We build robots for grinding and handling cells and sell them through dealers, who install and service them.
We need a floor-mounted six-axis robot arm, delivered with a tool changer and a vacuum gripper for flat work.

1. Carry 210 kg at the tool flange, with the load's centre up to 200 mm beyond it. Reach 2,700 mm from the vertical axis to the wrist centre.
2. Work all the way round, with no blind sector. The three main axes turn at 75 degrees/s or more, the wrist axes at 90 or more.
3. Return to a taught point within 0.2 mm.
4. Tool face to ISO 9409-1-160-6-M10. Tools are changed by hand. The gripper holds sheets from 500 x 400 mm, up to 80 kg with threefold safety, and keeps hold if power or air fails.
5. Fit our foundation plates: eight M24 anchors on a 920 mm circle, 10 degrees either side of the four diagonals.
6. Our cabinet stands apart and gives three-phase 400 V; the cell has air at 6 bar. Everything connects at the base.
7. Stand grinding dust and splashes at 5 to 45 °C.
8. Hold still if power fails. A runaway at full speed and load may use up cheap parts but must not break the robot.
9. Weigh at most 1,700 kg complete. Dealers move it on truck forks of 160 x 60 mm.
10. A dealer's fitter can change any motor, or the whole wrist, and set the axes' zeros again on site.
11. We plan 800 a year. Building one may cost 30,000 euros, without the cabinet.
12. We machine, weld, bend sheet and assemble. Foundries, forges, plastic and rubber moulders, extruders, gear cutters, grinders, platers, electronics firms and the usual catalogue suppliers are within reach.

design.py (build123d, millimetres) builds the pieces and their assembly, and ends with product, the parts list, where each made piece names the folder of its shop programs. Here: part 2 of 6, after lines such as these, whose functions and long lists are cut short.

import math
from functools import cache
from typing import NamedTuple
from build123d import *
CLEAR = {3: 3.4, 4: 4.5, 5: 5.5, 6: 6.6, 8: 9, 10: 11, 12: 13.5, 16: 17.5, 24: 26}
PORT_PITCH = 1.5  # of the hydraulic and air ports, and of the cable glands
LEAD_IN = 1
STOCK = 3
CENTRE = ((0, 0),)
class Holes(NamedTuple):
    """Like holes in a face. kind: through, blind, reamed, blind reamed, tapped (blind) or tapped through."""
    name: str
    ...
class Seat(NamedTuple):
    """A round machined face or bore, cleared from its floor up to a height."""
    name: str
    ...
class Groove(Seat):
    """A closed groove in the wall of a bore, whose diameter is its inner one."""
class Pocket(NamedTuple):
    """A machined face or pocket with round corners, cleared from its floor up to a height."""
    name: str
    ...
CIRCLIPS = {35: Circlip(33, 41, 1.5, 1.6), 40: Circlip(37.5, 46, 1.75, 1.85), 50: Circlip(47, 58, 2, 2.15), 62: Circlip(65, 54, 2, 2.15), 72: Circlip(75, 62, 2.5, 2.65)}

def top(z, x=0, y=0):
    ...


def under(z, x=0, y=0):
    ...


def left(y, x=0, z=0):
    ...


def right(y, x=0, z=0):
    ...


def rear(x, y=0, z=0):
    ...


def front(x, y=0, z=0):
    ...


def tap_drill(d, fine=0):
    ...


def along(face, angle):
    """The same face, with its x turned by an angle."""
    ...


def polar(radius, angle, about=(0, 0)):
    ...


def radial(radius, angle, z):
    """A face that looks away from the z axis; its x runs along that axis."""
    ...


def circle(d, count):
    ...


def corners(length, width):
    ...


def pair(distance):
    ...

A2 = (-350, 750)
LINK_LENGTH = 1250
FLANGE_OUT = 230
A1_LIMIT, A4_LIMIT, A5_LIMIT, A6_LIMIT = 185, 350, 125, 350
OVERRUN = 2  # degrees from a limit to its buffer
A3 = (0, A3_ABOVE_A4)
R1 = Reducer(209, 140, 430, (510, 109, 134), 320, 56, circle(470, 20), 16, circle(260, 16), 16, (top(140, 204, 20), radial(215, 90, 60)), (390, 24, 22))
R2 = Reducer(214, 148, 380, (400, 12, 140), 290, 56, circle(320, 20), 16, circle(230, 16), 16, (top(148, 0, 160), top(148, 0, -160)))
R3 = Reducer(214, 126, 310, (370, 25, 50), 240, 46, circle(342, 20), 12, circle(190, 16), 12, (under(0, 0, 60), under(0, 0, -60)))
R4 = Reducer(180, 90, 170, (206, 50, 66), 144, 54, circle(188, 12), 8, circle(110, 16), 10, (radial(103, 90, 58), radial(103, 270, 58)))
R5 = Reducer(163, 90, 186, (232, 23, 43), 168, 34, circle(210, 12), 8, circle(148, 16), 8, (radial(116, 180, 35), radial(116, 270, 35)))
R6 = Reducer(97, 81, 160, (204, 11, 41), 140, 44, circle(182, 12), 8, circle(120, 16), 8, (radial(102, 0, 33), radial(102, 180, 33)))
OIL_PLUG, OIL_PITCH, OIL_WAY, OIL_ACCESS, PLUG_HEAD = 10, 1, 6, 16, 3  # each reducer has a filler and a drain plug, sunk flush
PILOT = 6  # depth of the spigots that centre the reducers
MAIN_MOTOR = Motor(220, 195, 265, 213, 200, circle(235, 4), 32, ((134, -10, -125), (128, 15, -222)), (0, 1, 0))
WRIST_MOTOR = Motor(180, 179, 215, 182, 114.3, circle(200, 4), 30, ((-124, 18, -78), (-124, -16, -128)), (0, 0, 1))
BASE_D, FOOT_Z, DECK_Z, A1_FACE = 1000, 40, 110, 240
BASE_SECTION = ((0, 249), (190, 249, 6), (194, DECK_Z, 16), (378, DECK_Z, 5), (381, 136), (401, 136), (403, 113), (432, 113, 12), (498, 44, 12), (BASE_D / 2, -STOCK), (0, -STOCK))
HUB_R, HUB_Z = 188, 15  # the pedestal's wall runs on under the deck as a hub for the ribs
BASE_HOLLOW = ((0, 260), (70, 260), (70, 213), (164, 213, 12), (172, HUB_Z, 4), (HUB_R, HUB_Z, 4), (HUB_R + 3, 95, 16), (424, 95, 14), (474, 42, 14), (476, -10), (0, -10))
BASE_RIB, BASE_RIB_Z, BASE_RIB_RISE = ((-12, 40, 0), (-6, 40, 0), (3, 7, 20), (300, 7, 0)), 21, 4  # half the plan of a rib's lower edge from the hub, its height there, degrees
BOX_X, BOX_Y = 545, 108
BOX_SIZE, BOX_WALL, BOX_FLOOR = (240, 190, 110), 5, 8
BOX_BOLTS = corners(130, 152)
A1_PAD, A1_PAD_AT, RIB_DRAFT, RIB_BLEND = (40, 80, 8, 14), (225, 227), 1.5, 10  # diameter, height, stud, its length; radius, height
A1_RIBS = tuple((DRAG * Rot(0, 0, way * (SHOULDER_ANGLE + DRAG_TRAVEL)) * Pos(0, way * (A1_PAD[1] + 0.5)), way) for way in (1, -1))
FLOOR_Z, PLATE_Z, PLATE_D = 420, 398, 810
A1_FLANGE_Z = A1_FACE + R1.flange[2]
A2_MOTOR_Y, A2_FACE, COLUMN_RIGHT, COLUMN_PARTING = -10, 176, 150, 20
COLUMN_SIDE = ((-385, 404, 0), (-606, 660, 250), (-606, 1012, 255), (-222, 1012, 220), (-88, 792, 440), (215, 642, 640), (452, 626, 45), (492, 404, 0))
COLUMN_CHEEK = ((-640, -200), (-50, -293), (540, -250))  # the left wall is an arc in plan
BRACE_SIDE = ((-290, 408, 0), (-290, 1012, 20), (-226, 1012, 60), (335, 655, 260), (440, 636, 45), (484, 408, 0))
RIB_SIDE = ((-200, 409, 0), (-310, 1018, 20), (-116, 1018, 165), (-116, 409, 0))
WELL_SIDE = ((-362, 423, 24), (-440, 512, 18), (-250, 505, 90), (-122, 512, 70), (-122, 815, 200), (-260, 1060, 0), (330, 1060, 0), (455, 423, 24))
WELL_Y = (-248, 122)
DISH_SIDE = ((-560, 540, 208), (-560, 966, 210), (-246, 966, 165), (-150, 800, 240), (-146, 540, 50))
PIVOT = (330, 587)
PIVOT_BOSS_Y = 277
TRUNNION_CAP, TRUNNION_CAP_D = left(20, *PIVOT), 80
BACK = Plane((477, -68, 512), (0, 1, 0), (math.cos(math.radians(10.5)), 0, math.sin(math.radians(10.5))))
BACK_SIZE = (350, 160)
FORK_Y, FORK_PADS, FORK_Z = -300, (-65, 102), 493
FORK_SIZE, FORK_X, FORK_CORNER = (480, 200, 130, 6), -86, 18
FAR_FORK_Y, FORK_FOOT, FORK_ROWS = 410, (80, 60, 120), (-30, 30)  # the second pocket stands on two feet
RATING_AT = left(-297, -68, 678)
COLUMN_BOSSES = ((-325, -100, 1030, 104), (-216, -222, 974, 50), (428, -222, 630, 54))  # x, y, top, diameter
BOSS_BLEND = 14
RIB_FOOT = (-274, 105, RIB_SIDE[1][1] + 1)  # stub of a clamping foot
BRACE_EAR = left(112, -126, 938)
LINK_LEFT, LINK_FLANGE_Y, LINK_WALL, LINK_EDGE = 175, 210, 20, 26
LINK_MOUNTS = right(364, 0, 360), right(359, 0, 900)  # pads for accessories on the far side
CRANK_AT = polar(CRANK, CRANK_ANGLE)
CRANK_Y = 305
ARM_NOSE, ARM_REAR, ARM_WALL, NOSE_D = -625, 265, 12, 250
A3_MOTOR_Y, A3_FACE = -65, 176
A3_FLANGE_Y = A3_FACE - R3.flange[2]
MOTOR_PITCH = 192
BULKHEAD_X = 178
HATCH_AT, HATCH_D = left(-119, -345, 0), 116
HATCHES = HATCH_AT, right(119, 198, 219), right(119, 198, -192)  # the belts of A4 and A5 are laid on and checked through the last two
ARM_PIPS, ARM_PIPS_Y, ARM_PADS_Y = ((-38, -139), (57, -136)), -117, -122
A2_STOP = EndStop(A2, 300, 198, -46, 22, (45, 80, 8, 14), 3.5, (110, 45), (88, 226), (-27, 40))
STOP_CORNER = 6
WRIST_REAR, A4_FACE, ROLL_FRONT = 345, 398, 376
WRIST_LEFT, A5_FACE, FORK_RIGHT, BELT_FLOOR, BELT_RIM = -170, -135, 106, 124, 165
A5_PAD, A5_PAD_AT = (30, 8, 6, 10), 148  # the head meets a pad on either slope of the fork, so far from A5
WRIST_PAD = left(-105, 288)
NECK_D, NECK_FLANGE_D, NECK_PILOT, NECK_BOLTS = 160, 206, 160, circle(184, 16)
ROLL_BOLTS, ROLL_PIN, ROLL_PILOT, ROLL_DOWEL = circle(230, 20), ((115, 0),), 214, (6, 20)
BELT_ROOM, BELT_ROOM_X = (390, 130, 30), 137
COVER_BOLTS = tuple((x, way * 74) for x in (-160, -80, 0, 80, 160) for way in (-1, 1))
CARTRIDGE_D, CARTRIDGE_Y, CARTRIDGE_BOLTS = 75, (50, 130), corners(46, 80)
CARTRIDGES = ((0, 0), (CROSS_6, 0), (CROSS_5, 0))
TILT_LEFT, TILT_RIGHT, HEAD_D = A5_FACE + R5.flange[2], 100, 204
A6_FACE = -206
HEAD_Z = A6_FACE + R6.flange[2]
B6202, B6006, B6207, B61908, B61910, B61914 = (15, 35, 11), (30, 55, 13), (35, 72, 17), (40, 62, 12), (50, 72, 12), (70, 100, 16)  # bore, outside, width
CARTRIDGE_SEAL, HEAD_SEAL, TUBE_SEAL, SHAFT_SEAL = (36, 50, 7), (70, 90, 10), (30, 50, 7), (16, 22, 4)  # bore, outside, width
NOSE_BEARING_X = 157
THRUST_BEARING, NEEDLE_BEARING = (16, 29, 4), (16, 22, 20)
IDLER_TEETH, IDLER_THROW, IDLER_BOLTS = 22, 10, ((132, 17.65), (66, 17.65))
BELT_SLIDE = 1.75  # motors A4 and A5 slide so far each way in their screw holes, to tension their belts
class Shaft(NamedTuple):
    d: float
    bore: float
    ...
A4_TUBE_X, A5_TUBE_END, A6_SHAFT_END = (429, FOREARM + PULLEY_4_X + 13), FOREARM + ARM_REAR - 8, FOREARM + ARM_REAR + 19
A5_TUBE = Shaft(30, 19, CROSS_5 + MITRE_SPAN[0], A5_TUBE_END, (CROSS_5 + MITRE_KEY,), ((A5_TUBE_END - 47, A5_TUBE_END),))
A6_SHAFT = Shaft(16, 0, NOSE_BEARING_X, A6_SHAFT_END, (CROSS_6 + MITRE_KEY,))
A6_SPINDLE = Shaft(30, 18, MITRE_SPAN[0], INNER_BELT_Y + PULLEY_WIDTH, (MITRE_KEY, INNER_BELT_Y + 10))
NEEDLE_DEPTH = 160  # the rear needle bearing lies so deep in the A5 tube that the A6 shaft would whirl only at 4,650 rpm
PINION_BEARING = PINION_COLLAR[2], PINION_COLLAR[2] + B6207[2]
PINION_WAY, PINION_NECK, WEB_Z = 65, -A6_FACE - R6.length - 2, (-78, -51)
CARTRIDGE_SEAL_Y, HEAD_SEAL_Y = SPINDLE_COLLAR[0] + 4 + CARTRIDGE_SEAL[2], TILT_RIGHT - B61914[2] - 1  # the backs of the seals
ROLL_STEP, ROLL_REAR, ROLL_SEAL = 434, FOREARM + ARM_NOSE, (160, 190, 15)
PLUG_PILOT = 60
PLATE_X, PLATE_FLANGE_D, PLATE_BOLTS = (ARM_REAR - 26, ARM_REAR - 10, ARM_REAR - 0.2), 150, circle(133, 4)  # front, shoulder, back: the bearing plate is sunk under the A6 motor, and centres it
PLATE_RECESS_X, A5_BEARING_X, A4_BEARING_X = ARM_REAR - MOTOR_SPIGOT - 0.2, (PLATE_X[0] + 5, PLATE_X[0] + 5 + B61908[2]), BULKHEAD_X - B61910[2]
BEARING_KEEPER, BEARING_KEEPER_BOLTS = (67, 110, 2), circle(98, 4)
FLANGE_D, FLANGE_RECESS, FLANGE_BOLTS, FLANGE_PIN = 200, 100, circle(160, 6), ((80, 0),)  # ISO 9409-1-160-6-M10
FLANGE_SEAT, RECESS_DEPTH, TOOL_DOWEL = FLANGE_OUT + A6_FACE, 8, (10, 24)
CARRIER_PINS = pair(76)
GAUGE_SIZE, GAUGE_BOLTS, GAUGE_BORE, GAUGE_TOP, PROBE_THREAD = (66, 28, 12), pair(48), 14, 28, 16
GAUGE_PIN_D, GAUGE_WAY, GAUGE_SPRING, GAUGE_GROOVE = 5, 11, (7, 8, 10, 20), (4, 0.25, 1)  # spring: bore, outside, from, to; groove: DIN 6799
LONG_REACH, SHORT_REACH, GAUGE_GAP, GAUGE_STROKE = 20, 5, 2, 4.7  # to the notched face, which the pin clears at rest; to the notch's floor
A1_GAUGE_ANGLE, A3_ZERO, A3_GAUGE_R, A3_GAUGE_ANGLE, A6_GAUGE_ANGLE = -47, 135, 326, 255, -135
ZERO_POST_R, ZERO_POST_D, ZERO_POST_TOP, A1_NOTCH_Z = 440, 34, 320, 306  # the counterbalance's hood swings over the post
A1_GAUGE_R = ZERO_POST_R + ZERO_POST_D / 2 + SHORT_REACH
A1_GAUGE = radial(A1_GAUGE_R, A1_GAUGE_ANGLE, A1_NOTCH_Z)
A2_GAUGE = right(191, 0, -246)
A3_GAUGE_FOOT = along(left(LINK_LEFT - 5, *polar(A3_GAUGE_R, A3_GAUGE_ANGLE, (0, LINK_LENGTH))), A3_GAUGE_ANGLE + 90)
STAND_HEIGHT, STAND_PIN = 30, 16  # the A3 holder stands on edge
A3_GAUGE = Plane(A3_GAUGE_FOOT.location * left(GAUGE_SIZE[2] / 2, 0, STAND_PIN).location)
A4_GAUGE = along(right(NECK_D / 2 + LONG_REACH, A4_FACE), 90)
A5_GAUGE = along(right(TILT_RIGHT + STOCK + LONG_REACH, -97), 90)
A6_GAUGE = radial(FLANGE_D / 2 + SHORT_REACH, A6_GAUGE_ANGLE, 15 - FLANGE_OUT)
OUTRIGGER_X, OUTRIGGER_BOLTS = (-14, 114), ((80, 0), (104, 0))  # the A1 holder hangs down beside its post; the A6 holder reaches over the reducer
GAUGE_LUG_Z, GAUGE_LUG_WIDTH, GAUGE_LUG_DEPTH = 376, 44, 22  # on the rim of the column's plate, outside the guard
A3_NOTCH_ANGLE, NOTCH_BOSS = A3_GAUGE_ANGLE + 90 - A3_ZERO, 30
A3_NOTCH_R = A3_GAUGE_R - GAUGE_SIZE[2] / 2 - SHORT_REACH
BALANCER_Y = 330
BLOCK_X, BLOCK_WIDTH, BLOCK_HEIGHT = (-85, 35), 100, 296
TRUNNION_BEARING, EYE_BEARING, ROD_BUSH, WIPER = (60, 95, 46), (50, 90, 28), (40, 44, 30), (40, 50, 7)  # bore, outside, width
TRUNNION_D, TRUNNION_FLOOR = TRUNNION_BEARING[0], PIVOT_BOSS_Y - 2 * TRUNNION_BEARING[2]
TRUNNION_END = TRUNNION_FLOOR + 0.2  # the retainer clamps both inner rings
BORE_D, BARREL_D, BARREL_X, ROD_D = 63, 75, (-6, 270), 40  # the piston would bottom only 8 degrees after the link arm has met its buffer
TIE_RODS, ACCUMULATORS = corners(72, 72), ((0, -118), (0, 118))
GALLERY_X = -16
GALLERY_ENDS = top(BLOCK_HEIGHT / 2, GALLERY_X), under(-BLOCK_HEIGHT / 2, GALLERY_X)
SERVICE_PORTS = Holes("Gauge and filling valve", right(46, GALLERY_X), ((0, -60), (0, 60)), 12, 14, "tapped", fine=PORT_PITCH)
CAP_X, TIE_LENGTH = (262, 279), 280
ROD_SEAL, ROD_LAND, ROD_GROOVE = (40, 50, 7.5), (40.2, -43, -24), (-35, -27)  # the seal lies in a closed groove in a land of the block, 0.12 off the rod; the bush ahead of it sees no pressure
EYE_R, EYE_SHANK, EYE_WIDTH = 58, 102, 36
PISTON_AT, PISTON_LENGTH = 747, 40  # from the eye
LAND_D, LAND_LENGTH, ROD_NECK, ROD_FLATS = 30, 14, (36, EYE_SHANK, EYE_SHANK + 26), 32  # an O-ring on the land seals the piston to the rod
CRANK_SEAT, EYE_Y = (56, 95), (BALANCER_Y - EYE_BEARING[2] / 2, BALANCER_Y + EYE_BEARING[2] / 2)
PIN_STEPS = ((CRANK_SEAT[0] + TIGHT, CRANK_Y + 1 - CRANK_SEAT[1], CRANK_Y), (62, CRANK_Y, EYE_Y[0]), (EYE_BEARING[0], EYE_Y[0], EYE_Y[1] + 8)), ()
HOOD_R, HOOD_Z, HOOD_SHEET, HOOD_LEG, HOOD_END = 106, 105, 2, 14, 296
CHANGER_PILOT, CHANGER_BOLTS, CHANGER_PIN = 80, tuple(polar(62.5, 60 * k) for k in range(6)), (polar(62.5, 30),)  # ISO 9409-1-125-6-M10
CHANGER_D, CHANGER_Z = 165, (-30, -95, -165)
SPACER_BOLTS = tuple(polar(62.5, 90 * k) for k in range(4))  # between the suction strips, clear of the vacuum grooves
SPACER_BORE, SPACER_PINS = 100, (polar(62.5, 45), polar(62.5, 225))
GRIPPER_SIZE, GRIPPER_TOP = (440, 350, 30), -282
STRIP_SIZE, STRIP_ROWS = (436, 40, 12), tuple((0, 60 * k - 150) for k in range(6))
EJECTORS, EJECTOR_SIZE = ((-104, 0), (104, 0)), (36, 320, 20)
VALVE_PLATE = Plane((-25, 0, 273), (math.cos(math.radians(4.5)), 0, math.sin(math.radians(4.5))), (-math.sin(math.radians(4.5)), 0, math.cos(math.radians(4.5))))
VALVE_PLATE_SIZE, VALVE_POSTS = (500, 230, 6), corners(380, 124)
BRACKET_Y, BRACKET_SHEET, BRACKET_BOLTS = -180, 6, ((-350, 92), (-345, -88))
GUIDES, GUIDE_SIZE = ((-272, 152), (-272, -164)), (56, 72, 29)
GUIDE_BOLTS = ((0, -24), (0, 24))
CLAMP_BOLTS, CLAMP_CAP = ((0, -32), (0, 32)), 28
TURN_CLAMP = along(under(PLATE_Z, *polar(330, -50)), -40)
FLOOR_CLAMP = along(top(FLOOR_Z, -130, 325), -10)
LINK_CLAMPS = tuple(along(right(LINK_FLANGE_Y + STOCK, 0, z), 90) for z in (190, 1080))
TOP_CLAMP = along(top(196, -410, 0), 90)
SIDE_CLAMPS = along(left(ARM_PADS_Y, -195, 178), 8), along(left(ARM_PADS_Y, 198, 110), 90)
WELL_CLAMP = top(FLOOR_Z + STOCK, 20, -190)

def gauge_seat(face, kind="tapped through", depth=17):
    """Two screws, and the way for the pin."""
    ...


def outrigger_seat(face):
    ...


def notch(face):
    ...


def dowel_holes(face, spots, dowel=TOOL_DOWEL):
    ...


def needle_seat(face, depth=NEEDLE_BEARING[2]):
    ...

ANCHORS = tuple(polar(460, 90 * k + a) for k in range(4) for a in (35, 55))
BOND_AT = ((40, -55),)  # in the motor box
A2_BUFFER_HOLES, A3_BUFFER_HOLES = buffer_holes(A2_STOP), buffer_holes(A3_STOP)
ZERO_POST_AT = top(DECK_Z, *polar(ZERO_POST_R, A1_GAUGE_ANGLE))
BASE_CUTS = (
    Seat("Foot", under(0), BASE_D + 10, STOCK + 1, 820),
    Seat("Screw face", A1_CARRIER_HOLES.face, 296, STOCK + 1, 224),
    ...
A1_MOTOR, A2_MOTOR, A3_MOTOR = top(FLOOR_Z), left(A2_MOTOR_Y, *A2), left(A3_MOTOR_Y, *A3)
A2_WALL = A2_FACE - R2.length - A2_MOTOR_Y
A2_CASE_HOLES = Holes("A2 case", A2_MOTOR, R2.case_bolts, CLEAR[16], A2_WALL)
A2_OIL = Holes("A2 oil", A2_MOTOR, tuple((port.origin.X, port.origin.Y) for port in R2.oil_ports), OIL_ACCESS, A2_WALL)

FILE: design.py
A1_OIL = Holes("A1 oil", R1.oil_ports[0].offset(FLOOR_Z + STOCK - R1.length), CENTRE, OIL_ACCESS, FLOOR_Z + STOCK - A1_FACE - R1.length)
BACK_HOLES = Holes("Rear cover", BACK, corners(BACK_SIZE[0] - 34, BACK_SIZE[1] - 30), 6, 12, "tapped")
FORK_HOLES = Holes("Fork pocket", left(FORK_Y, 0, FORK_Z), tuple((x, z) for x in FORK_PADS for z in FORK_ROWS), 16, 28, "tapped")
FOOT_BOLTS = tuple((u, -25) for u, _ in pair(48))
FOOT_CUTS = Holes("Column", top(FORK_FOOT[2]), FOOT_BOLTS, CLEAR[16], FORK_FOOT[2]), Holes("Fork pocket", right(0, 0, FORK_Z - FLOOR_Z), tuple((0, z) for z in FORK_ROWS), 16, 28, "tapped")
A2_NOTCH = Plane(Pos(A2[0], 0, A2[1]) * A2_GAUGE.offset(-LONG_REACH).location)
KEEPER_HOLES = Holes("Bearing keepers", right(PIVOT_BOSS_Y, *PIVOT), (polar(54, 3), polar(54, 24)), 6, 14, "tapped")  # two washers keep the outer rings in
PLATE_HOLES = Holes("Drains", under(PLATE_Z), tuple(polar(380, a) for a in (50, 60, 88, 120, 130, 220, 230, 240, 270, 300)), 8, FLOOR_Z - PLATE_Z)
COLUMN_CUTS = (
    Seat("A1 face", under(A1_FLANGE_Z), 540, STOCK + 1, 180),
    Seat("A1 pilot", under(A1_FLANGE_Z + PILOT + 0.5), R1.body_d, PILOT + 0.5, 180, fit=True),
    Seat("A1 motor bore", under(FLOOR_Z + STOCK + 1), MAIN_MOTOR.spigot, FLOOR_Z + STOCK + 0.5 - A1_FLANGE_Z - PILOT, 150, fit=True),
    Seat("A2 face", right(A2_FACE - R2.length + PILOT, *A2), R2.flange[0] + 10, STOCK + 1, 180),
    Seat("A2 pilot", right(A2_FACE - R2.length, *A2), R2.body_d, PILOT, 180, fit=True),
    Seat("A2 motor face", A2_MOTOR, 350, STOCK + 1, 180),
    Seat("A2 motor bore", right(A2_MOTOR_Y - STOCK - 1, *A2), MAIN_MOTOR.spigot, A2_WALL + STOCK + 1, 150, fit=True),
    Seat("Trunnion face", right(PIVOT_BOSS_Y, *PIVOT), 142, STOCK + 1, 70),
    Seat("Trunnion bore", right(TRUNNION_FLOOR, *PIVOT), TRUNNION_BEARING[1], PIVOT_BOSS_Y - TRUNNION_FLOOR, 50, fit=True),
    Seat("Notch face", A2_NOTCH, NOTCH_BOSS + 12, STOCK + 1),
    Pocket("Fork pads", left(FORK_Y, 0, 526), 70, 208, 12, STOCK + 1, tuple((x, 0) for x in FORK_PADS)),
    Holes("A1 case", under(A1_FLANGE_Z), R1.case_bolts, 16, 29, "tapped"),
    Holes("A1 motor", A1_MOTOR, MAIN_MOTOR.bolts, 12, 23, "tapped"),
    Holes("A2 motor", A2_MOTOR, MAIN_MOTOR.bolts, 12, 23, "tapped"),
    *(Holes("Accessory", face, CENTRE, 12, 20, "tapped") for face in (left(64, -166, 936), *(top(z, x, y) for x, y, z, _ in COLUMN_BOSSES[1:]))),
    A2_CASE_HOLES, A2_OIL, A1_OIL, KEEPER_HOLES, BACK_HOLES, FORK_HOLES, PLATE_HOLES, outrigger_seat(A1_GAUGE), notch(A2_NOTCH), *A2_BUFFER_HOLES,
    *(Holes("Fork foot", top(FLOOR_Z, x, FAR_FORK_Y), FOOT_BOLTS, 16, FLOOR_Z - PLATE_Z, "tapped through") for x in FORK_PADS),
    Holes("Hose clamp", FLOOR_CLAMP, CLAMP_BOLTS, 8, FLOOR_Z - PLATE_Z, "tapped through"),
    *(Holes("Hose clamp", face, CLAMP_BOLTS, 8, 14, "tapped") for face in (TURN_CLAMP, WELL_CLAMP)),
)
LINK_HOLES = tuple(Holes("Carrier", right(LINK_FLANGE_Y, 0, z), r.carrier_bolts, CLEAR[r.carrier_m], LINK_FLANGE_Y - A2_FACE) for z, r in ((0, R2), (LINK_LENGTH, R3)))
CRANK_SCREW = Holes("Crank screw", left(A2_FACE - PILOT, *CRANK_AT), CENTRE, CLEAR[12], CRANK_Y - CRANK_SEAT[1] - A2_FACE + PILOT)
CRANK_SCREW_SEAT = Seat("Crank screw", CRANK_SCREW.face.offset(-21), 26, 21)
LINK_CLAMP_HOLES = tuple(Holes("Hose clamp", face, CLAMP_BOLTS, 8, LINK_FLANGE_Y + STOCK - LINK_LEFT, "tapped through") for face in LINK_CLAMPS)
LINK_CUTS = (
    *(cut for z, r in ((0, R2), (LINK_LENGTH, R3)) for cut in (
        Seat("Joint face", left(A2_FACE - PILOT, 0, z), r.carrier_d + 52, STOCK + 1),
        Seat("Carrier pilot", left(A2_FACE, 0, z), r.carrier_d, PILOT, fit=True),
        Seat("Screw face", right(LINK_FLANGE_Y, 0, z), r.carrier_d - 24, STOCK + 1, r.carrier_d - 92))),
    Seat("Crank face", right(CRANK_Y, *CRANK_AT), 2 * EYE_SHANK + 14, 16),
    Seat("Crank bore", right(CRANK_Y - CRANK_SEAT[1], *CRANK_AT), *CRANK_SEAT, fit=True),
    CRANK_SCREW_SEAT, CRANK_SCREW, *LINK_HOLES, *LINK_CLAMP_HOLES, *gauge_seat(A2_GAUGE),
    Holes("Gauge", A3_GAUGE_FOOT, GAUGE_BOLTS, 6, 13, "tapped"),
    *(Holes("Accessory", face, CENTRE, 8, 14, "tapped") for face in LINK_MOUNTS),
    Holes("A3 oil", right(LINK_FLANGE_Y + STOCK, 0, LINK_LENGTH), tuple((port.origin.X, port.origin.Y) for port in R3.oil_ports), OIL_ACCESS, LINK_FLANGE_Y + STOCK - A3_FACE),
)
WRIST_MOTORS = tuple(rear(ARM_REAR, 0, k * MOTOR_PITCH) for k in (1, -1, 0))  # A4, A5, A6
HATCH_BOLTS = circle(98, 4)
ARM_MOUNTS = (Holes("Bracket", left(ARM_PADS_Y), BRACKET_BOLTS, 8, 24, "tapped through"), Holes("Accessories", left(ARM_PIPS_Y), ARM_PIPS, 8, 18, "tapped through"),
              Holes("Accessories", right(118), tuple((x, -z) for x, z in BRACKET_BOLTS + ARM_PIPS), 8, 20, "tapped through"))
ARM_CUTS = (
    Seat("A3 face", right(A3_FLANGE_Y, *A3), R3.flange[0] + 14, STOCK + 1, 290),
    Seat("A3 bore", right(A3_FLANGE_Y - 37, *A3), R3.body_d, 37, 260, fit=True),
    Pocket("A3 motor face", A3_MOTOR, MAIN_MOTOR.square + 10, MAIN_MOTOR.square + 10, 24, STOCK + 1),
    Seat("A3 motor bore", left(A3_MOTOR_Y + 26, *A3), MAIN_MOTOR.spigot, 26, 150, fit=True),
    *(Seat("Hatch face", face, HATCH_D + 14, STOCK + 1, 66) for face in HATCHES),
    Pocket("Motor face", rear(ARM_REAR, 0, -4), 244, 620, 12, STOCK + 1),
    Seat("A4 and A5 motor bores", rear(ARM_REAR - 23), WRIST_MOTOR.spigot + 2 * BELT_SLIDE, 23, 66, spots=((0, MOTOR_PITCH), (0, -MOTOR_PITCH))),
    Seat("Bearing plate face", rear(PLATE_X[1]), PLATE_FLANGE_D + 1, ARM_REAR - PLATE_X[1], 66),
    Seat("Bearing plate bore", rear(ARM_REAR - 23), WRIST_MOTOR.spigot, PLATE_X[1] - ARM_REAR + 23, 66, fit=True),
    Seat("Bulkhead face", rear(BULKHEAD_X), BEARING_KEEPER[1] + 3, STOCK + 1),
    Seat("Pulley bearing", rear(A4_BEARING_X), B61910[1], B61910[2], fit=True),
    Seat("Tube way", rear(BULKHEAD_X - 21), 66, 21 - B61910[2]),
    Seat("Nose face", front(ARM_NOSE), NOSE_D + 10, STOCK + 1, 170),
    Seat("Nose bore", front(ARM_NOSE + PILOT + 1), ROLL_PILOT, PILOT + 1, 160, fit=True),
    Holes("A3 case", right(A3_FLANGE_Y, *A3), R3.case_bolts, 12, 24, "tapped"),
    Holes("A3 motor", A3_MOTOR, MAIN_MOTOR.bolts, 12, 25, "tapped through"),
    Holes("Wrist motors", rear(ARM_REAR), tuple((u, v + k * MOTOR_PITCH) for k in (-1, 0, 1) for u, v in WRIST_MOTOR.bolts), 10, 26, "tapped"),
    Holes("Bearing plate", rear(PLATE_X[1]), PLATE_BOLTS, 5, 12, "tapped through"),
    Holes("Bearing keeper", rear(BULKHEAD_X), BEARING_KEEPER_BOLTS, 4, 10, "tapped"),
    Holes("Wrist", front(ARM_NOSE), ROLL_BOLTS, 8, 20, "tapped"),
    dowel_holes(front(ARM_NOSE), ROLL_PIN, ROLL_DOWEL),
    *(Holes("Hatch", face, HATCH_BOLTS, 5, 8, "tapped") for face in HATCHES),
    notch(Plane(left(0, *A3).location * radial(A3_NOTCH_R, A3_NOTCH_ANGLE, -A3_GAUGE.origin.Y).location)),
    *ARM_MOUNTS, *A3_BUFFER_HOLES,
    Holes("Valve plate", VALVE_PLATE, VALVE_POSTS, 8, 34, "tapped through"),
    *(Holes("Hose clamp", face, CLAMP_BOLTS, 8, 15, "tapped") for face in (TOP_CLAMP, *SIDE_CLAMPS)),
)
CHEEK_FACE = Seat("Cheek", right(A5_FACE), R5.carrier_d + 6, STOCK + 1)
CHEEK_HOLES = Holes("A5 carrier", left(WRIST_LEFT + 9), R5.carrier_bolts, CLEAR[8], A5_FACE - WRIST_LEFT - 9)
A5_PAD_HOLES = tuple(Holes("Stop pad", Plane(Rot(turn, 0, 0) * Rot(0, A5_LIMIT + OVERRUN - 180, 0) * Pos(A5_PAD_AT, 0, -HEAD_D / 2 - A5_PAD[1])), CENTRE, A5_PAD[2], 13, "tapped through") for turn in (0, 180))
# Every shaft leaves the two gear rooms through a lip seal, and every spigot has an O-ring. As the wrist works any way up they have no vent: a third full, they warm to 0.2 bar, and the seals bear 0.5.
# All mitre gears run in a bath of semi-fluid grease; each room has a filler and a drain plug
WRIST_GREASE = tuple(Holes("Grease", face, CENTRE, 16, 28, "tapped through", fine=PORT_PITCH) for face in (top(111, 275, 40), under(-113, 275)))
HEAD_GREASE = tuple(Holes("Grease", face, CENTRE, 16, 23, "tapped through", fine=PORT_PITCH) for face in (rear(119, 20), front(-119, 20)))
WRIST_PLUG_FACES, HEAD_PLUG_FACES = (tuple(Seat("Plug face", port.face, 32, STOCK + 1) for port in ports) for ports in (WRIST_GREASE, HEAD_GREASE))  # for the sealing rings, DIN 3852
WRIST_CUTS = (
    Pocket("Cover face", right(BELT_RIM, BELT_ROOM_X), BELT_ROOM[0] + 50, BELT_ROOM[1] + 56, 12, STOCK + 1),
    Pocket("Belt room", right(BELT_FLOOR, BELT_ROOM_X), *BELT_ROOM, BELT_RIM - BELT_FLOOR),
    Seat("Cartridge bores", right(CARTRIDGE_Y[0]), CARTRIDGE_D, BELT_FLOOR - CARTRIDGE_Y[0], 26, True, CARTRIDGES),
    Seat("Disc", CHEEK_HOLES.face, 176, 10),
    Seat("Plug bore", left(A5_FACE + STOCK + 1), PLUG_PILOT, CHEEK_HOLES.depth + STOCK + 1, fit=True),
    Seat("Rear face", rear(WRIST_REAR), NECK_FLANGE_D + 14, STOCK + 1, 140),
    Seat("Neck pilot", rear(WRIST_REAR - 10), NECK_PILOT, 10, 110, fit=True),
    Seat("Nose bearing", rear(NOSE_BEARING_X), B6202[1], 14, fit=True),
    Seat("Shaft relief", rear(NOSE_BEARING_X - 1), 30, 1),
    Pocket("Gauge pad", A5_GAUGE, 90, 32, 9, STOCK + 5),
    *(Holes("Cartridge", right(BELT_FLOOR, *spot), CARTRIDGE_BOLTS, 6, 12, "tapped") for spot in CARTRIDGES),
    Holes("Idlers", right(BELT_FLOOR), IDLER_BOLTS, 8, BELT_FLOOR - FORK_RIGHT, "tapped through"),
    Holes("Cover", right(BELT_RIM, BELT_ROOM_X), COVER_BOLTS, 6, 14, "tapped"),
    Holes("Neck", rear(WRIST_REAR), NECK_BOLTS, 8, 18, "tapped"),
    Holes("Accessories", along(WRIST_PAD, 90), pair(80), 6, 9, "tapped"),
    CHEEK_HOLES, *gauge_seat(A5_GAUGE), *WRIST_PLUG_FACES, *WRIST_GREASE, *A5_PAD_HOLES,
)
COVER_TOP, COVER_FLANGE = 207, 8  # cover, hatch and box lids are bedded in flange sealant
COVER_HOLES = Holes("Screws", right(BELT_RIM + COVER_FLANGE, BELT_ROOM_X), COVER_BOLTS, CLEAR[6], COVER_FLANGE)
COVER_CUTS = (
    Pocket("Joint face", left(BELT_RIM, BELT_ROOM_X), BELT_ROOM[0] + 50, BELT_ROOM[1] + 56, 12, STOCK + 1),
    COVER_HOLES,
)
A5_NOTCH = Plane(Rot(0, -90, 0) * A5_GAUGE.offset(-LONG_REACH).location)
WEB_CLIP = CIRCLIPS[B6207[1]]
TILT_CUTS = (
    Seat("A5 face", left(TILT_LEFT), 250, 14, 166),
    Seat("A5 bore", left(A5_FACE + R5.length + 2), R5.body_d, R5.length + 2 - R5.flange[2], 90, fit=True),
    Seat("Bearing face", right(TILT_RIGHT), 160, STOCK + 1, 70),
    Seat("Support bearing", right(TILT_RIGHT - B61914[2]), B61914[1], B61914[2], 56, fit=True),
    Seat("Head seal", right(HEAD_SEAL_Y - HEAD_SEAL[2]), HEAD_SEAL[1], HEAD_SEAL[2] + 1, 46, fit=True),
    Seat("A6 face", under(HEAD_Z), HEAD_D + 20, STOCK + 1, 140),
    Seat("A6 bore", under(A6_FACE + R6.length + 2), R6.body_d, R6.length + 2 - R6.flange[2], 110, fit=True),
    Seat("Web face", under(WEB_Z[0]), 92, STOCK + 1, 16),
    Seat("Pinion bearing", under(-PINION_BEARING[0]), B6207[1], -PINION_BEARING[0] - WEB_Z[0], 16, fit=True),
    Seat("Pinion way", under(WEB_Z[1] + 1), PINION_WAY, WEB_Z[1] + 1 + PINION_BEARING[0], 16),
    Groove("Circlip", under(WEB_CLIP.width - WEB_CLIP.thickness - PINION_BEARING[1]), WEB_CLIP.groove, WEB_CLIP.width, B6207[1]),
    Holes("A5 case", left(TILT_LEFT), R5.case_bolts, 8, 18, "tapped"),
    Holes("A6 case", under(HEAD_Z), R6.case_bolts, 8, 17, "tapped"),
    outrigger_seat(A6_GAUGE),
    notch(A5_NOTCH), *HEAD_PLUG_FACES, *HEAD_GREASE,
)
NECK_CUTS = Holes("Wrist body", rear(WRIST_REAR + 14), NECK_BOLTS, CLEAR[8], 14), Holes("A4 carrier", rear(A4_FACE), R4.carrier_bolts, 10, 23, "tapped"), notch(A4_GAUGE.offset(-LONG_REACH))
ROLL_CUTS = (Holes("Arm", front(ROLL_STEP), ROLL_BOLTS, CLEAR[8], ROLL_REAR - ROLL_STEP), Holes("A4 case", rear(A4_FACE + R4.flange[1]), R4.case_bolts, 8, 22, "tapped"),
             dowel_holes(rear(ROLL_REAR), ROLL_PIN, ROLL_DOWEL), Pocket("Gauge flat", A4_GAUGE, 96, 32, 12, 6), *gauge_seat(A4_GAUGE, "tapped", 11),
             *(Holes("A4 oil", Plane(rear(A4_FACE).location * port.offset((NOSE_D - R4.flange[0]) / 2).location), CENTRE, OIL_ACCESS, 24) for port in R4.oil_ports))
SHAFT_SEAL_SEAT = SHAFT_SEAL[2] + 1
A5_TUBE_CUTS = needle_seat(under(A5_TUBE.start), SHAFT_SEAL_SEAT + NEEDLE_BEARING[2]), needle_seat(top(A5_TUBE.end), NEEDLE_DEPTH)
A6_SPINDLE_CUTS = needle_seat(top(A6_SPINDLE.end)), needle_seat(under(A6_SPINDLE.start), SHAFT_SEAL_SEAT)._replace(name="Shaft seal")
A6_JOURNAL = Seat("Journal", under(A6_SHAFT.start + B6202[2]), A6_SHAFT.d + 2, B6202[2], B6202[0])
# The hardened A6 shaft cannot be hobbed: its spline is on a stub, which is shrunk on and pinned once the tubes are over the shaft
STUB_BORE, STUB_GRIP, STUB_HUB, STUB_LENGTH, STUB_DOWEL = 15, 25, (26, 36), 79, (5, 24)
STUB_X = A6_SHAFT_END - STUB_GRIP
STUB = Shaft(20, 0, STUB_X, STUB_X + STUB_LENGTH, (), ((STUB_X + STUB_LENGTH - 26, STUB_X + STUB_LENGTH),))
STUB_STEPS = ((STUB_HUB[0], STUB_X, STUB_X + STUB_HUB[1]), (STUB.d, STUB_X + STUB_HUB[1], STUB.end)), ()
STUB_SEAT = Seat("Stub seat", top(STUB_X), A6_SHAFT.d + 2, STUB_GRIP, STUB_BORE + 0.04)
STUB_PIN, SHAFT_PIN = (Holes("Pin", radial(d / 2, 0, A6_SHAFT_END - 10), CENTRE, STUB_DOWEL[0], d, "reamed") for d in (STUB_HUB[0], A6_SHAFT.d))
STUB_CUTS = Holes("Shaft", under(STUB_X), CENTRE, STUB_BORE, STUB_GRIP + 2, "blind reamed", point=118), STUB_PIN
CARTRIDGE_CUTS = Holes("Screws", top(CARTRIDGE_Y[1]), CARTRIDGE_BOLTS, CLEAR[6], 6), Pocket("Flats", top(BELT_FLOOR - 1), 24, 110, 11, 8, pair(108))
FLANGE_CUTS = (Holes("A6 carrier", under(0), R6.carrier_bolts, CLEAR[8], FLANGE_SEAT, sink=(14, 9)), Holes("Tool", under(0), FLANGE_BOLTS, 10, 20, "tapped"),
               Holes("Tool pin", under(0), FLANGE_PIN, 10, FLANGE_SEAT + PILOT, "reamed"), notch(radial(FLANGE_D / 2, A6_GAUGE_ANGLE, A6_GAUGE.origin.Z + FLANGE_OUT)),
               Holes("Carrier pins", top(FLANGE_SEAT), CARRIER_PINS, TOOL_DOWEL[0], FLANGE_SEAT - RECESS_DEPTH, "reamed"))
ADAPTER_CUTS = (Holes("Flange", under(-30), FLANGE_BOLTS, CLEAR[10], 30, sink=(18, 11)), Holes("Changer", under(-30), CHANGER_BOLTS, 10, 23, "tapped"),
                Holes("Pin", under(-30), FLANGE_PIN, 10, 30, "reamed"), dowel_holes(under(-30), CHANGER_PIN))
SPACER_CUTS = (Holes("Screws", top(CHANGER_Z[2]), SPACER_BOLTS, CLEAR[10], CHANGER_Z[2] - GRIPPER_TOP), dowel_holes(top(CHANGER_Z[2]), SPACER_PINS[:1]),
               dowel_holes(under(GRIPPER_TOP), tuple((x, -y) for x, y in SPACER_PINS)))
GRIPPER_FACE = GRIPPER_TOP - GRIPPER_SIZE[2]
EJECTOR_BOLTS = ((0, -60), (0, 60))
GRIPPER_CUTS = (
    Holes("Spacer", under(GRIPPER_FACE), SPACER_BOLTS, CLEAR[10], GRIPPER_SIZE[2], sink=(18, 11)),
    Pocket("Vacuum grooves", under(GRIPPER_FACE + 3), 400, 8, 3.5, 3, STRIP_ROWS),
    Holes("Vacuum ports", under(GRIPPER_FACE + 3), tuple((x, y) for x, _ in EJECTORS for _, y in STRIP_ROWS), 6, GRIPPER_SIZE[2] - 3),
    Holes("Ejectors", top(GRIPPER_TOP), tuple((x, y) for x, _ in EJECTORS for _, y in EJECTOR_BOLTS), 6, 14, "tapped"),
    dowel_holes(top(GRIPPER_TOP), SPACER_PINS),
)
GAUGE_CUTS = Holes("Screws", top(GAUGE_SIZE[2]), GAUGE_BOLTS, CLEAR[6], GAUGE_SIZE[2], sink=(11, 5)), Holes("Cartridge", top(GAUGE_SIZE[2]), CENTRE, GAUGE_BORE, GAUGE_SIZE[2], "reamed")
STAND_CUTS = Holes("Screws", right(STAND_HEIGHT - STAND_PIN, 0, GAUGE_SIZE[2] / 2), GAUGE_BOLTS, CLEAR[6], STAND_HEIGHT), GAUGE_CUTS[1]
OUTRIGGER_CUTS = GAUGE_CUTS[0]._replace(spots=OUTRIGGER_BOLTS), GAUGE_CUTS[1]
PROBE_CUTS = (Holes("Guide", top(GAUGE_TOP), CENTRE, GAUGE_PIN_D, GAUGE_TOP - 1, "reamed", (10, GAUGE_TOP - GAUGE_SPRING[2])),
              Holes("Probe", top(GAUGE_TOP), CENTRE, PROBE_THREAD, 7.5, "tapped", fine=PORT_PITCH))
GUIDE_CUTS = Holes("Screws", top(GUIDE_SIZE[2]), GUIDE_BOLTS, CLEAR[6], GUIDE_SIZE[2]), Holes("Hose", rear(GUIDE_SIZE[0] / 2, 0, GUIDE_SIZE[2] / 2), CENTRE, 16.5, GUIDE_SIZE[0])
FORMER_HOLES = Holes("Former", front(BLOCK_X[0]), corners(70, 160), 8, 16, "tapped")
TRUNNION_TIP, TRUNNION_LENGTH = left(TRUNNION_END - BALANCER_Y), BALANCER_Y - TRUNNION_END - BLOCK_WIDTH / 2
TRUNNION_SEAT = Seat("Trunnion", left(-BLOCK_WIDTH / 2), TRUNNION_D + 44, TRUNNION_LENGTH, TRUNNION_D)

BLOCK_CUTS = (
    Pocket("Barrel face", rear(BLOCK_X[1]), BLOCK_WIDTH + 12, BLOCK_HEIGHT + 20, 12, STOCK + 1),
    Seat("Trunnion end", TRUNNION_TIP, TRUNNION_D + 14, STOCK + 1),
    *(Seat("Plug face", face, 28, STOCK + 1) for face in GALLERY_ENDS),
    Seat("Barrel seat", rear(BARREL_X[0]), BARREL_D, BLOCK_X[1] - BARREL_X[0], fit=True),
    Seat("Oil chamber", rear(ROD_LAND[2]), 58, BARREL_X[0] - ROD_LAND[2]),
    Seat("Wiper", front(BLOCK_X[0] + WIPER[2]), *WIPER[1:], fit=True),
    Seat("Rod bush", front(ROD_LAND[1]), ROD_BUSH[1], ROD_LAND[1] - BLOCK_X[0] - WIPER[2], fit=True),
    Seat("Rod land", front(ROD_LAND[2] + 1), ROD_LAND[0], ROD_LAND[2] + 1 - ROD_LAND[1], fit=True),
    Groove("Rod seal", front(ROD_GROOVE[1]), ROD_SEAL[1], ROD_GROOVE[1] - ROD_GROOVE[0], ROD_LAND[0]),  # ISO 5597
    Seat("Port faces", SERVICE_PORTS.face, 26, STOCK + 1, spots=SERVICE_PORTS.spots),
    SERVICE_PORTS, Holes("Port ways", SERVICE_PORTS.face, SERVICE_PORTS.spots, 6, 42, "blind"),
    Holes("Tie rods", rear(BLOCK_X[1]), TIE_RODS, 12, 24, "tapped"),
    Holes("Accumulators", rear(BLOCK_X[1]), ACCUMULATORS, 20, 25, "tapped", fine=PORT_PITCH),
    Holes("Accumulator ways", rear(BLOCK_X[1]), ACCUMULATORS, 10, BLOCK_X[1] - GALLERY_X, "blind"),
    *(Holes("Gallery", face, CENTRE, tap_drill(16, PORT_PITCH), BLOCK_HEIGHT / 2 - 22) for face in GALLERY_ENDS),
    *(Holes("Plug", face, CENTRE, 16, 16, "tapped", fine=PORT_PITCH) for face in GALLERY_ENDS),
    Holes("Retainer", TRUNNION_TIP, CENTRE, 12, 24, "tapped"),
    FORMER_HOLES,
)
CAP_CUTS = (Seat("Barrel seat", front(BARREL_X[1]), BARREL_D, BARREL_X[1] - CAP_X[0], fit=True), Holes("Tie rods", front(CAP_X[0]), TIE_RODS, CLEAR[12], CAP_X[1] - CAP_X[0]),
            Holes("Breather", front(BARREL_X[1]), CENTRE, OIL_PLUG, CAP_X[1] - BARREL_X[1], "tapped through", fine=OIL_PITCH))
EYE_CUTS = (Seat("Bearing", right(-EYE_BEARING[2] / 2), EYE_BEARING[1], (EYE_WIDTH + EYE_BEARING[2]) / 2, fit=True), Holes("Rod", rear(EYE_SHANK), CENTRE, 24, 37, "tapped"),
            Seat("Shoulder", left(1 - EYE_BEARING[2] / 2), 80, (EYE_WIDTH - EYE_BEARING[2]) / 2 + 1))
PISTON_CUTS = (Holes("Pin spanner", top(PISTON_LENGTH), pair(44), 6, 8, "blind"),)
PIN_CUTS = (Holes("Crank screw", under(PIN_STEPS[0][0][1]), CENTRE, 12, 26, "tapped"),)
ROD_CUTS = tuple(Pocket("Spanner flat", radial(ROD_FLATS / 2, angle, sum(ROD_NECK[1:]) / 2), 18, 32, 6, 2.5) for angle in (0, 180))
BEARING_PLATE_CUTS = Holes("Screws", top(PLATE_X[2]), PLATE_BOLTS, CLEAR[5], PLATE_X[2] - PLATE_X[1], sink=(10, 5.5)), Holes("Puller", top(PLATE_RECESS_X), pair(84), 6, PLATE_RECESS_X - PLATE_X[0], "tapped through")
HATCH_CUTS = (Holes("Screws", top(5), HATCH_BOLTS, CLEAR[5], 5),)
STAY_CUTS = Holes("End", top(HOOD_END), CENTRE, 8, 18, "tapped"), Holes("Former", under(BLOCK_X[0]), CENTRE, 6, 14, "tapped")
FORK_CUTS = Holes("Screws", left(FORK_SIZE[1] / 2 - FORK_SIZE[3]), FORK_HOLES.spots, CLEAR[16], FORK_SIZE[3]), Holes("Key ways", left(-FORK_SIZE[1] / 2), FORK_HOLES.spots, 25, FORK_SIZE[3])
LID_BOLTS, LID_SHEET = corners(BOX_SIZE[0] - 20, BOX_SIZE[1] - 20), 3
# Every cable enters its box through a gland of its own, which seals it, takes its pull and earths its screen all round
GLAND_FACE, GLAND_PAD, GLAND_WALL = front(-BOX_SIZE[0] / 2 - 2, 0, 66), (116, 68), 9
GLAND_SIZES = {20: (7, 24, 24), 16: (6, 18, 21)}  # thread: its length, across flats, height
POWER_ENTRIES = tuple((u, v) for u in (-34, 0, 34) for v in (-17, 17))  # motors A1 to A6
SIGNAL_ENTRIES = (-42, 17), (-14, 17), (-14, -17), (14, -17), (14, 17), (42, 17), (42, -17), (-42, -17)  # resolvers A1 to A6, valves, air
MAIN_CABLE, WRIST_CABLE, RESOLVER_CABLE, VALVE_CABLE, AIR_HOSE = 12.5, 9.5, 6.4, 7.9, 10
BOARD_SIZE, BOARD_X, BOARD_BOLTS, STANDOFF = (100, 156, 1.6), 48, tuple((x + 8, y) for x, y in corners(72, 144)), 20
RESOLVER_SOCKETS = (-67.5, 4), (-48, 5), (-25.5, 6), (0, 7), (28.5, 8), (60, 9)  # place, pins in a row: Micro-Fit 2x4 to 2x9, so that no two plugs can change places
SOCKET_PITCH = 3
SOCKET_PEGS = tuple((4.68 - BOARD_SIZE[0] / 2, y + way * (SOCKET_PITCH * (pins - 1) / 2 - 2.14)) for y, pins in RESOLVER_SOCKETS for way in (-1, 1))
SOCKET_AT = rear(BOX_SIZE[0] / 2, 0, 70)
BOX_CUTS = (
    Pocket("Lid face", top(BOX_SIZE[2]), BOX_SIZE[0] + 16, BOX_SIZE[1] + 16, 12, STOCK),
    Holes("Lid", top(BOX_SIZE[2]), LID_BOLTS, 5, 12, "tapped"),
    Holes("Base", top(BOX_FLOOR), BOX_BOLTS, CLEAR[6], BOX_FLOOR),
    Pocket("Gland face", GLAND_FACE, GLAND_PAD[0] + 14, GLAND_PAD[1] + 14, 12, STOCK),
    Pocket("Socket face", SOCKET_AT, 170, 76, 12, STOCK),
)
POWER_SOCKET_BOLTS, DATA_SOCKET_BOLTS = corners(130, 32), corners(28, 28)  # size 24 B bulkhead; M23 flange
MOTOR_BOX_CUTS = (*BOX_CUTS, Pocket("Socket", SOCKET_AT.offset(-12), 112, 36, 11, 12), Holes("Socket", SOCKET_AT, POWER_SOCKET_BOLTS, 4, 10, "tapped through"),
                  Holes("Bond", top(BOX_FLOOR), BOND_AT, CLEAR[6], BOX_FLOOR), Holes("Glands", GLAND_FACE, POWER_ENTRIES, 20, GLAND_WALL, "tapped through", fine=PORT_PITCH))
INLETS = (0, 0), (52, 0), (-52, 0)  # data, valves, air
INLET_BOLTS = tuple((x + u, v) for x, _ in INLETS for u, v in DATA_SOCKET_BOLTS)
DATA_BOX_CUTS = (*BOX_CUTS, Seat("Sockets", SOCKET_AT.offset(-12), 24, 12, spots=INLETS), Holes("Sockets", SOCKET_AT, INLET_BOLTS, 4, 10, "tapped through"),
                 Holes("Board", top(BOX_FLOOR, BOARD_X), BOARD_BOLTS, 3, BOX_FLOOR, "tapped through"), Holes("Glands", GLAND_FACE, SIGNAL_ENTRIES, 16, GLAND_WALL, "tapped through", fine=PORT_PITCH))


# ---- Sketch and feature helpers
def outline(points):
    """A closed face through corners (u, v, radius); each corner is rounded by its radius."""
    points = list(points)
    if sum(a[0] * b[1] - a[1] * b[0] for a, b in zip(points, points[1:] + points[:1])) < 0:
        points.reverse()
    spots, stations = [Vector(p[0], p[1]) for p in points], []
    for k, point in enumerate(points):
        here, radius = spots[k], point[2] if len(point) > 2 else 0
        back, on = (spots[k - 1] - here).normalized(), (spots[(k + 1) % len(spots)] - here).normalized()
        half = math.radians(back.get_angle(on)) / 2
        reach = radius / math.tan(half)
        stations.append((here + back * reach, here + (back + on).normalized() * (radius / math.sin(half) - radius), here + on * reach) if radius else (here,))
    edges = []
    for station, following in zip(stations, stations[1:] + stations[:1]):
        if len(station) > 1:
            edges.append(Edge.make_three_point_arc(*station))
        edges.append(Edge.make_line(station[-1], following[0]))
    return Face(Wire(edges))


def oblong(length, width, radius):
    return outline([(u, v, radius) for u, v in corners(length, width)])


def turned(section, at=Plane.XY, mode=Mode.ADD):
    """Revolves a section of (radius, height) about the normal of a plane."""
    revolve(at.location * (Plane.XZ.location * outline(section)), Axis(at.origin, at.z_dir), mode=mode)


def boss(face, d, depth, draft=0, edge=0, mode=Mode.ADD):
    """A round boss that ends in a face, and widens by its draft toward its foot."""
    turned(((0, 0), (d / 2, 0, edge), (d / 2 + depth * math.tan(math.radians(draft)), -depth), (0, -depth)), face, mode)


def pad(face, sketch, depth, mode=Mode.ADD):
    """A sketch that lies in a face, extruded into the piece."""
    extrude(face.location * sketch, depth, dir=-face.z_dir, mode=mode)


def tube(outer, inner, start, end):
    return (inner / 2, start), (outer / 2, start), (outer / 2, end), (inner / 2, end)


def drill_depth(holes):
    """How deep the drill's full diameter goes."""
    return holes.depth + 3 * holes.pitch if holes.kind == "tapped" else holes.depth


def hole_section(holes):
    r, depth, (sink_d, sink_depth) = holes.d / 2, drill_depth(holes), holes.sink
    core = tap_drill(holes.d, holes.fine) / 2 if holes.kind == "tapped" else r
    mouth = [(sink_d / 2, 0.5), (sink_d / 2, -sink_depth), (r, -sink_depth)] if sink_d else [(r, 0.5)]
    thread = [(r, -holes.depth), (core, -holes.depth)] if holes.kind == "tapped" else []
    point = core * math.tan(math.radians(90 - holes.point / 2)) if holes.kind in ("tapped", "blind", "blind reamed") else 0
    return [(0, 0.5), *mouth, *thread, (core, -depth), (0, -depth - point)]


def cutter(feature):
    if isinstance(feature, Pocket):
        return Solid.extrude(oblong(feature.length, feature.width, feature.corner), (0, 0, feature.height))
    if isinstance(feature, Holes):
        section = hole_section(feature)
    else:
        r, high = feature.d / 2, feature.height
        mouth = [(r, high - LEAD_IN), (r + LEAD_IN, high)] if feature.fit else [(r, high)]
        section = [(feature.inner / 2, 0), (r, 0), *mouth, (feature.inner / 2, high)]
    return Solid.revolve(Plane.XZ.location * outline(section), 360, Axis.Z)


def places(feature, lift=0):
    """Where a feature's holes or seats lie: at the floor of the counterbore, or lifted off the face."""
    sunk = feature.sink[1] if isinstance(feature, Holes) else 0
    return [feature[1].location * Pos(u, v, lift - sunk) for u, v in feature.spots]


def machine(*features):
    """Cuts faces, seats and holes into the piece that is being built."""
    for drilled in (False, True):
        if tools := [f[1].location * Pos(u, v) * cutter(f) for f in features if isinstance(f, Holes) == drilled for u, v in f.spots]:
            add(tools, mode=Mode.SUBTRACT, clean=False)


def slab(side, start, end, draft=0, edge=0, both=False):
    """A side outline (x, z) drawn from y = start to y = end, with draft and rounded edges."""
    with BuildPart() as part:
        extrude(outline(side if end < start else [(p[0], -p[1], *p[2:]) for p in side]), abs(end - start), taper=draft)
        if edge:
            ends = part.faces().filter_by(Plane.XY).sort_by(Axis.Z)
            fillet(ends[-1].edges() + (ends[0].edges() if both else []), edge)
    return (left if end < start else right)(start).location * part.part


def swung(side, angle, about=(0, 0)):
    """An outline's corners, turned about its origin and moved to a place."""
    return [(*polar(v, angle + 90, polar(u, angle, about)), *radius) for u, v, *radius in side]


def draft_over(height):
    return height * math.tan(math.radians(RIB_DRAFT))


def stop_block(stop):
    behind = stop.buffer[1] / math.cos(math.radians(RIB_DRAFT)) - draft_over(stop.y - stop.block[0])
    side = [corner for way in (1, -1) for corner in swung([(stop.radius + u, -way * behind, STOP_CORNER) for u in stop.seat[::way]], stop.angle + way * stop.spread, stop.axis)]
    return slab(side, *stop.block, draft=RIB_DRAFT, edge=2)


# ---- Castings: the outer form, the cored room, and the machined piece
@cache
def base_room():
    with BuildPart() as hollow:
        turned(BASE_HOLLOW)
        for x, y in ANCHORS:
            boss(under(-11, x, y), 96, 120, draft=2, mode=Mode.SUBTRACT)
        boss(under(DECK_Z - 44, *polar(ZERO_POST_R, A1_GAUGE_ANGLE)), 44, 40, draft=3, mode=Mode.SUBTRACT)
        plan = outline((x, way * y, r) for way in (1, -1) for x, y, r in BASE_RIB[::way])
        rib = Pos(HUB_R, 0, BASE_RIB_Z) * Rot(0, -BASE_RIB_RISE, 0) * Solid.extrude_taper(plan, (0, 0, DECK_Z - BASE_RIB_Z), -2)
        with PolarLocations(0, 8):
            add(rib, mode=Mode.SUBTRACT)
    return hollow.part


@cache
def base_form():
    with BuildPart() as base:
        turned(BASE_SECTION)
        extrude(top(DECK_Z - 20, BOX_X - 8).location * outline(((-108, -130), (-140, -210, 10), (130, -210, 20), (130, 210, 20), (-140, 210, 10), (-108, 130))), 20 + STOCK - 0.5)  # shelf for the two boxes
        for x, y in ANCHORS:
            boss(under(FOOT_Z + STOCK, x, y), 62, 80, draft=2, edge=3, mode=Mode.SUBTRACT)
        boss(ZERO_POST_AT.offset(STOCK + 0.5), 44, 36, draft=3)
        foot = (A1_PAD_AT[1] - DECK_Z + 1) * math.tan(math.radians(RIB_DRAFT))
        for at, way in A1_RIBS:
            rib = outline(((165, -way * foot), (249, -way * foot, 6), (207, way * 66, 12), (110, way * 66)))
            add(at * Pos(0, 0, DECK_Z - 1) * Solid.extrude_taper(rib, (0, 0, A1_PAD_AT[1] + A1_PAD[0] / 2 - DECK_Z + 1), RIB_DRAFT))
            fillet(base.edges(Select.NEW).filter_by(lambda e: e.center().Z < DECK_Z + RIB_BLEND), RIB_BLEND)
    return base.part


def make_base():
    with BuildPart() as base:
        add(base_form())
        add(base_room(), mode=Mode.SUBTRACT)
        machine(*BASE_CUTS)
    return base.part


@cache
def column_form():
    with BuildPart() as column:
        add(slab(COLUMN_SIDE, COLUMN_PARTING, -310, draft=2.5))
        with BuildSketch(top(300)):
            with BuildLine():
                ThreePointArc(*COLUMN_CHEEK)
                Polyline(COLUMN_CHEEK[2], (COLUMN_CHEEK[2][0], 200), (COLUMN_CHEEK[0][0], 200), COLUMN_CHEEK[0])
            make_face()
        extrude(amount=800, mode=Mode.INTERSECT)
        cheek = column.faces().filter_by(GeomType.CYLINDER).sort_by(SortBy.AREA)[-1]
        fillet(cheek.edges().filter_by(lambda e: e.center().Z > FLOOR_Z + 20), 14)
        for x, y, z, d in COLUMN_BOSSES[:2]:
            boss(top(z, x, y), d, 70, draft=8, edge=4)
            fillet(column.edges(Select.NEW), BOSS_BLEND)
        add(slab(COLUMN_SIDE, COLUMN_PARTING, COLUMN_RIGHT - 2, draft=2.5, edge=10))
        turned(((0, A1_FLANGE_Z - STOCK), (262, A1_FLANGE_Z - STOCK), (268, PLATE_Z, 8), (PLATE_D / 2, PLATE_Z, 5), (PLATE_D / 2, FLOOR_Z, 8), (0, FLOOR_Z)))
        x, y, z, d = COLUMN_BOSSES[1]
        add(slab(WELL_SIDE, *WELL_Y, edge=16, both=True) - Solid.make_cylinder(d / 2 + BOSS_BLEND, 80, under(z + 1, x, y)), mode=Mode.SUBTRACT)
        add(slab(RIB_SIDE, 64, COLUMN_RIGHT - 4, edge=13, both=True))
        add(slab(BRACE_SIDE, WELL_Y[1] - 2, COLUMN_RIGHT, edge=11, both=True))
        add(slab(DISH_SIDE, -310, A2_MOTOR_Y - STOCK, draft=1, edge=8), mode=Mode.SUBTRACT)
        cheek = column.faces().filter_by(GeomType.CYLINDER).sort_by(SortBy.AREA)[-1]
        fillet(cheek.inner_wires()[0].edges(), 9)
        boss(right(PIVOT_BOSS_Y + STOCK, *PIVOT), 130, 140, draft=1.5)
        boss(TRUNNION_CAP, 130, 110, draft=2, edge=20)
        x, y, z, d = COLUMN_BOSSES[2]
        boss(top(z, x, y), d, 40, draft=8, edge=4)
        boss(top(RIB_FOOT[2], *RIB_FOOT[:2]), 40, 6)
        boss(BRACE_EAR, 46, COLUMN_RIGHT - 4 - BRACE_EAR.origin.Y, draft=2, edge=12)
        for x in FORK_PADS:
            add(slab([(x + u, 520 + v, 28) for u, v in corners(62, 216)], FORK_Y + 27, FORK_Y - STOCK, draft=2))
        add(slab([(392 + u, 500 + v, 42) for u, v in corners(90, 178)], -254, -272, draft=3))
        add(RATING_AT.offset(-12).location * Solid.extrude_taper(oblong(114, 88, 8), (0, 0, 12), 5))
        pad(BACK, oblong(*BACK_SIZE, 12), 24)
        add(stop_block(A2_STOP).split(right(COLUMN_RIGHT - 2)))
        fillet(column.edges(Select.NEW), RIB_BLEND)
        boss(A2_NOTCH.offset(STOCK), NOTCH_BOSS, 34, draft=3)
        back, root = A1_GAUGE_R - GAUGE_LUG_DEPTH, PLATE_D / 2 - 12
        lug = (root, FLOOR_Z), (A1_GAUGE_R + STOCK, FLOOR_Z), (A1_GAUGE_R + STOCK, GAUGE_LUG_Z), (back, GAUGE_LUG_Z, 5), (back, PLATE_Z, 10), (root, PLATE_Z)
        add(Rot(0, 0, A1_GAUGE_ANGLE) * slab(lug, -GAUGE_LUG_WIDTH / 2, GAUGE_LUG_WIDTH / 2))
        pad(top(FLOOR_Z, sum(FORK_PADS) / 2, FAR_FORK_Y - 40), oblong(FORK_PADS[1] - FORK_PADS[0] + FORK_FOOT[0] + 10, 80, 8), FLOOR_Z - PLATE_Z)
    return column.part
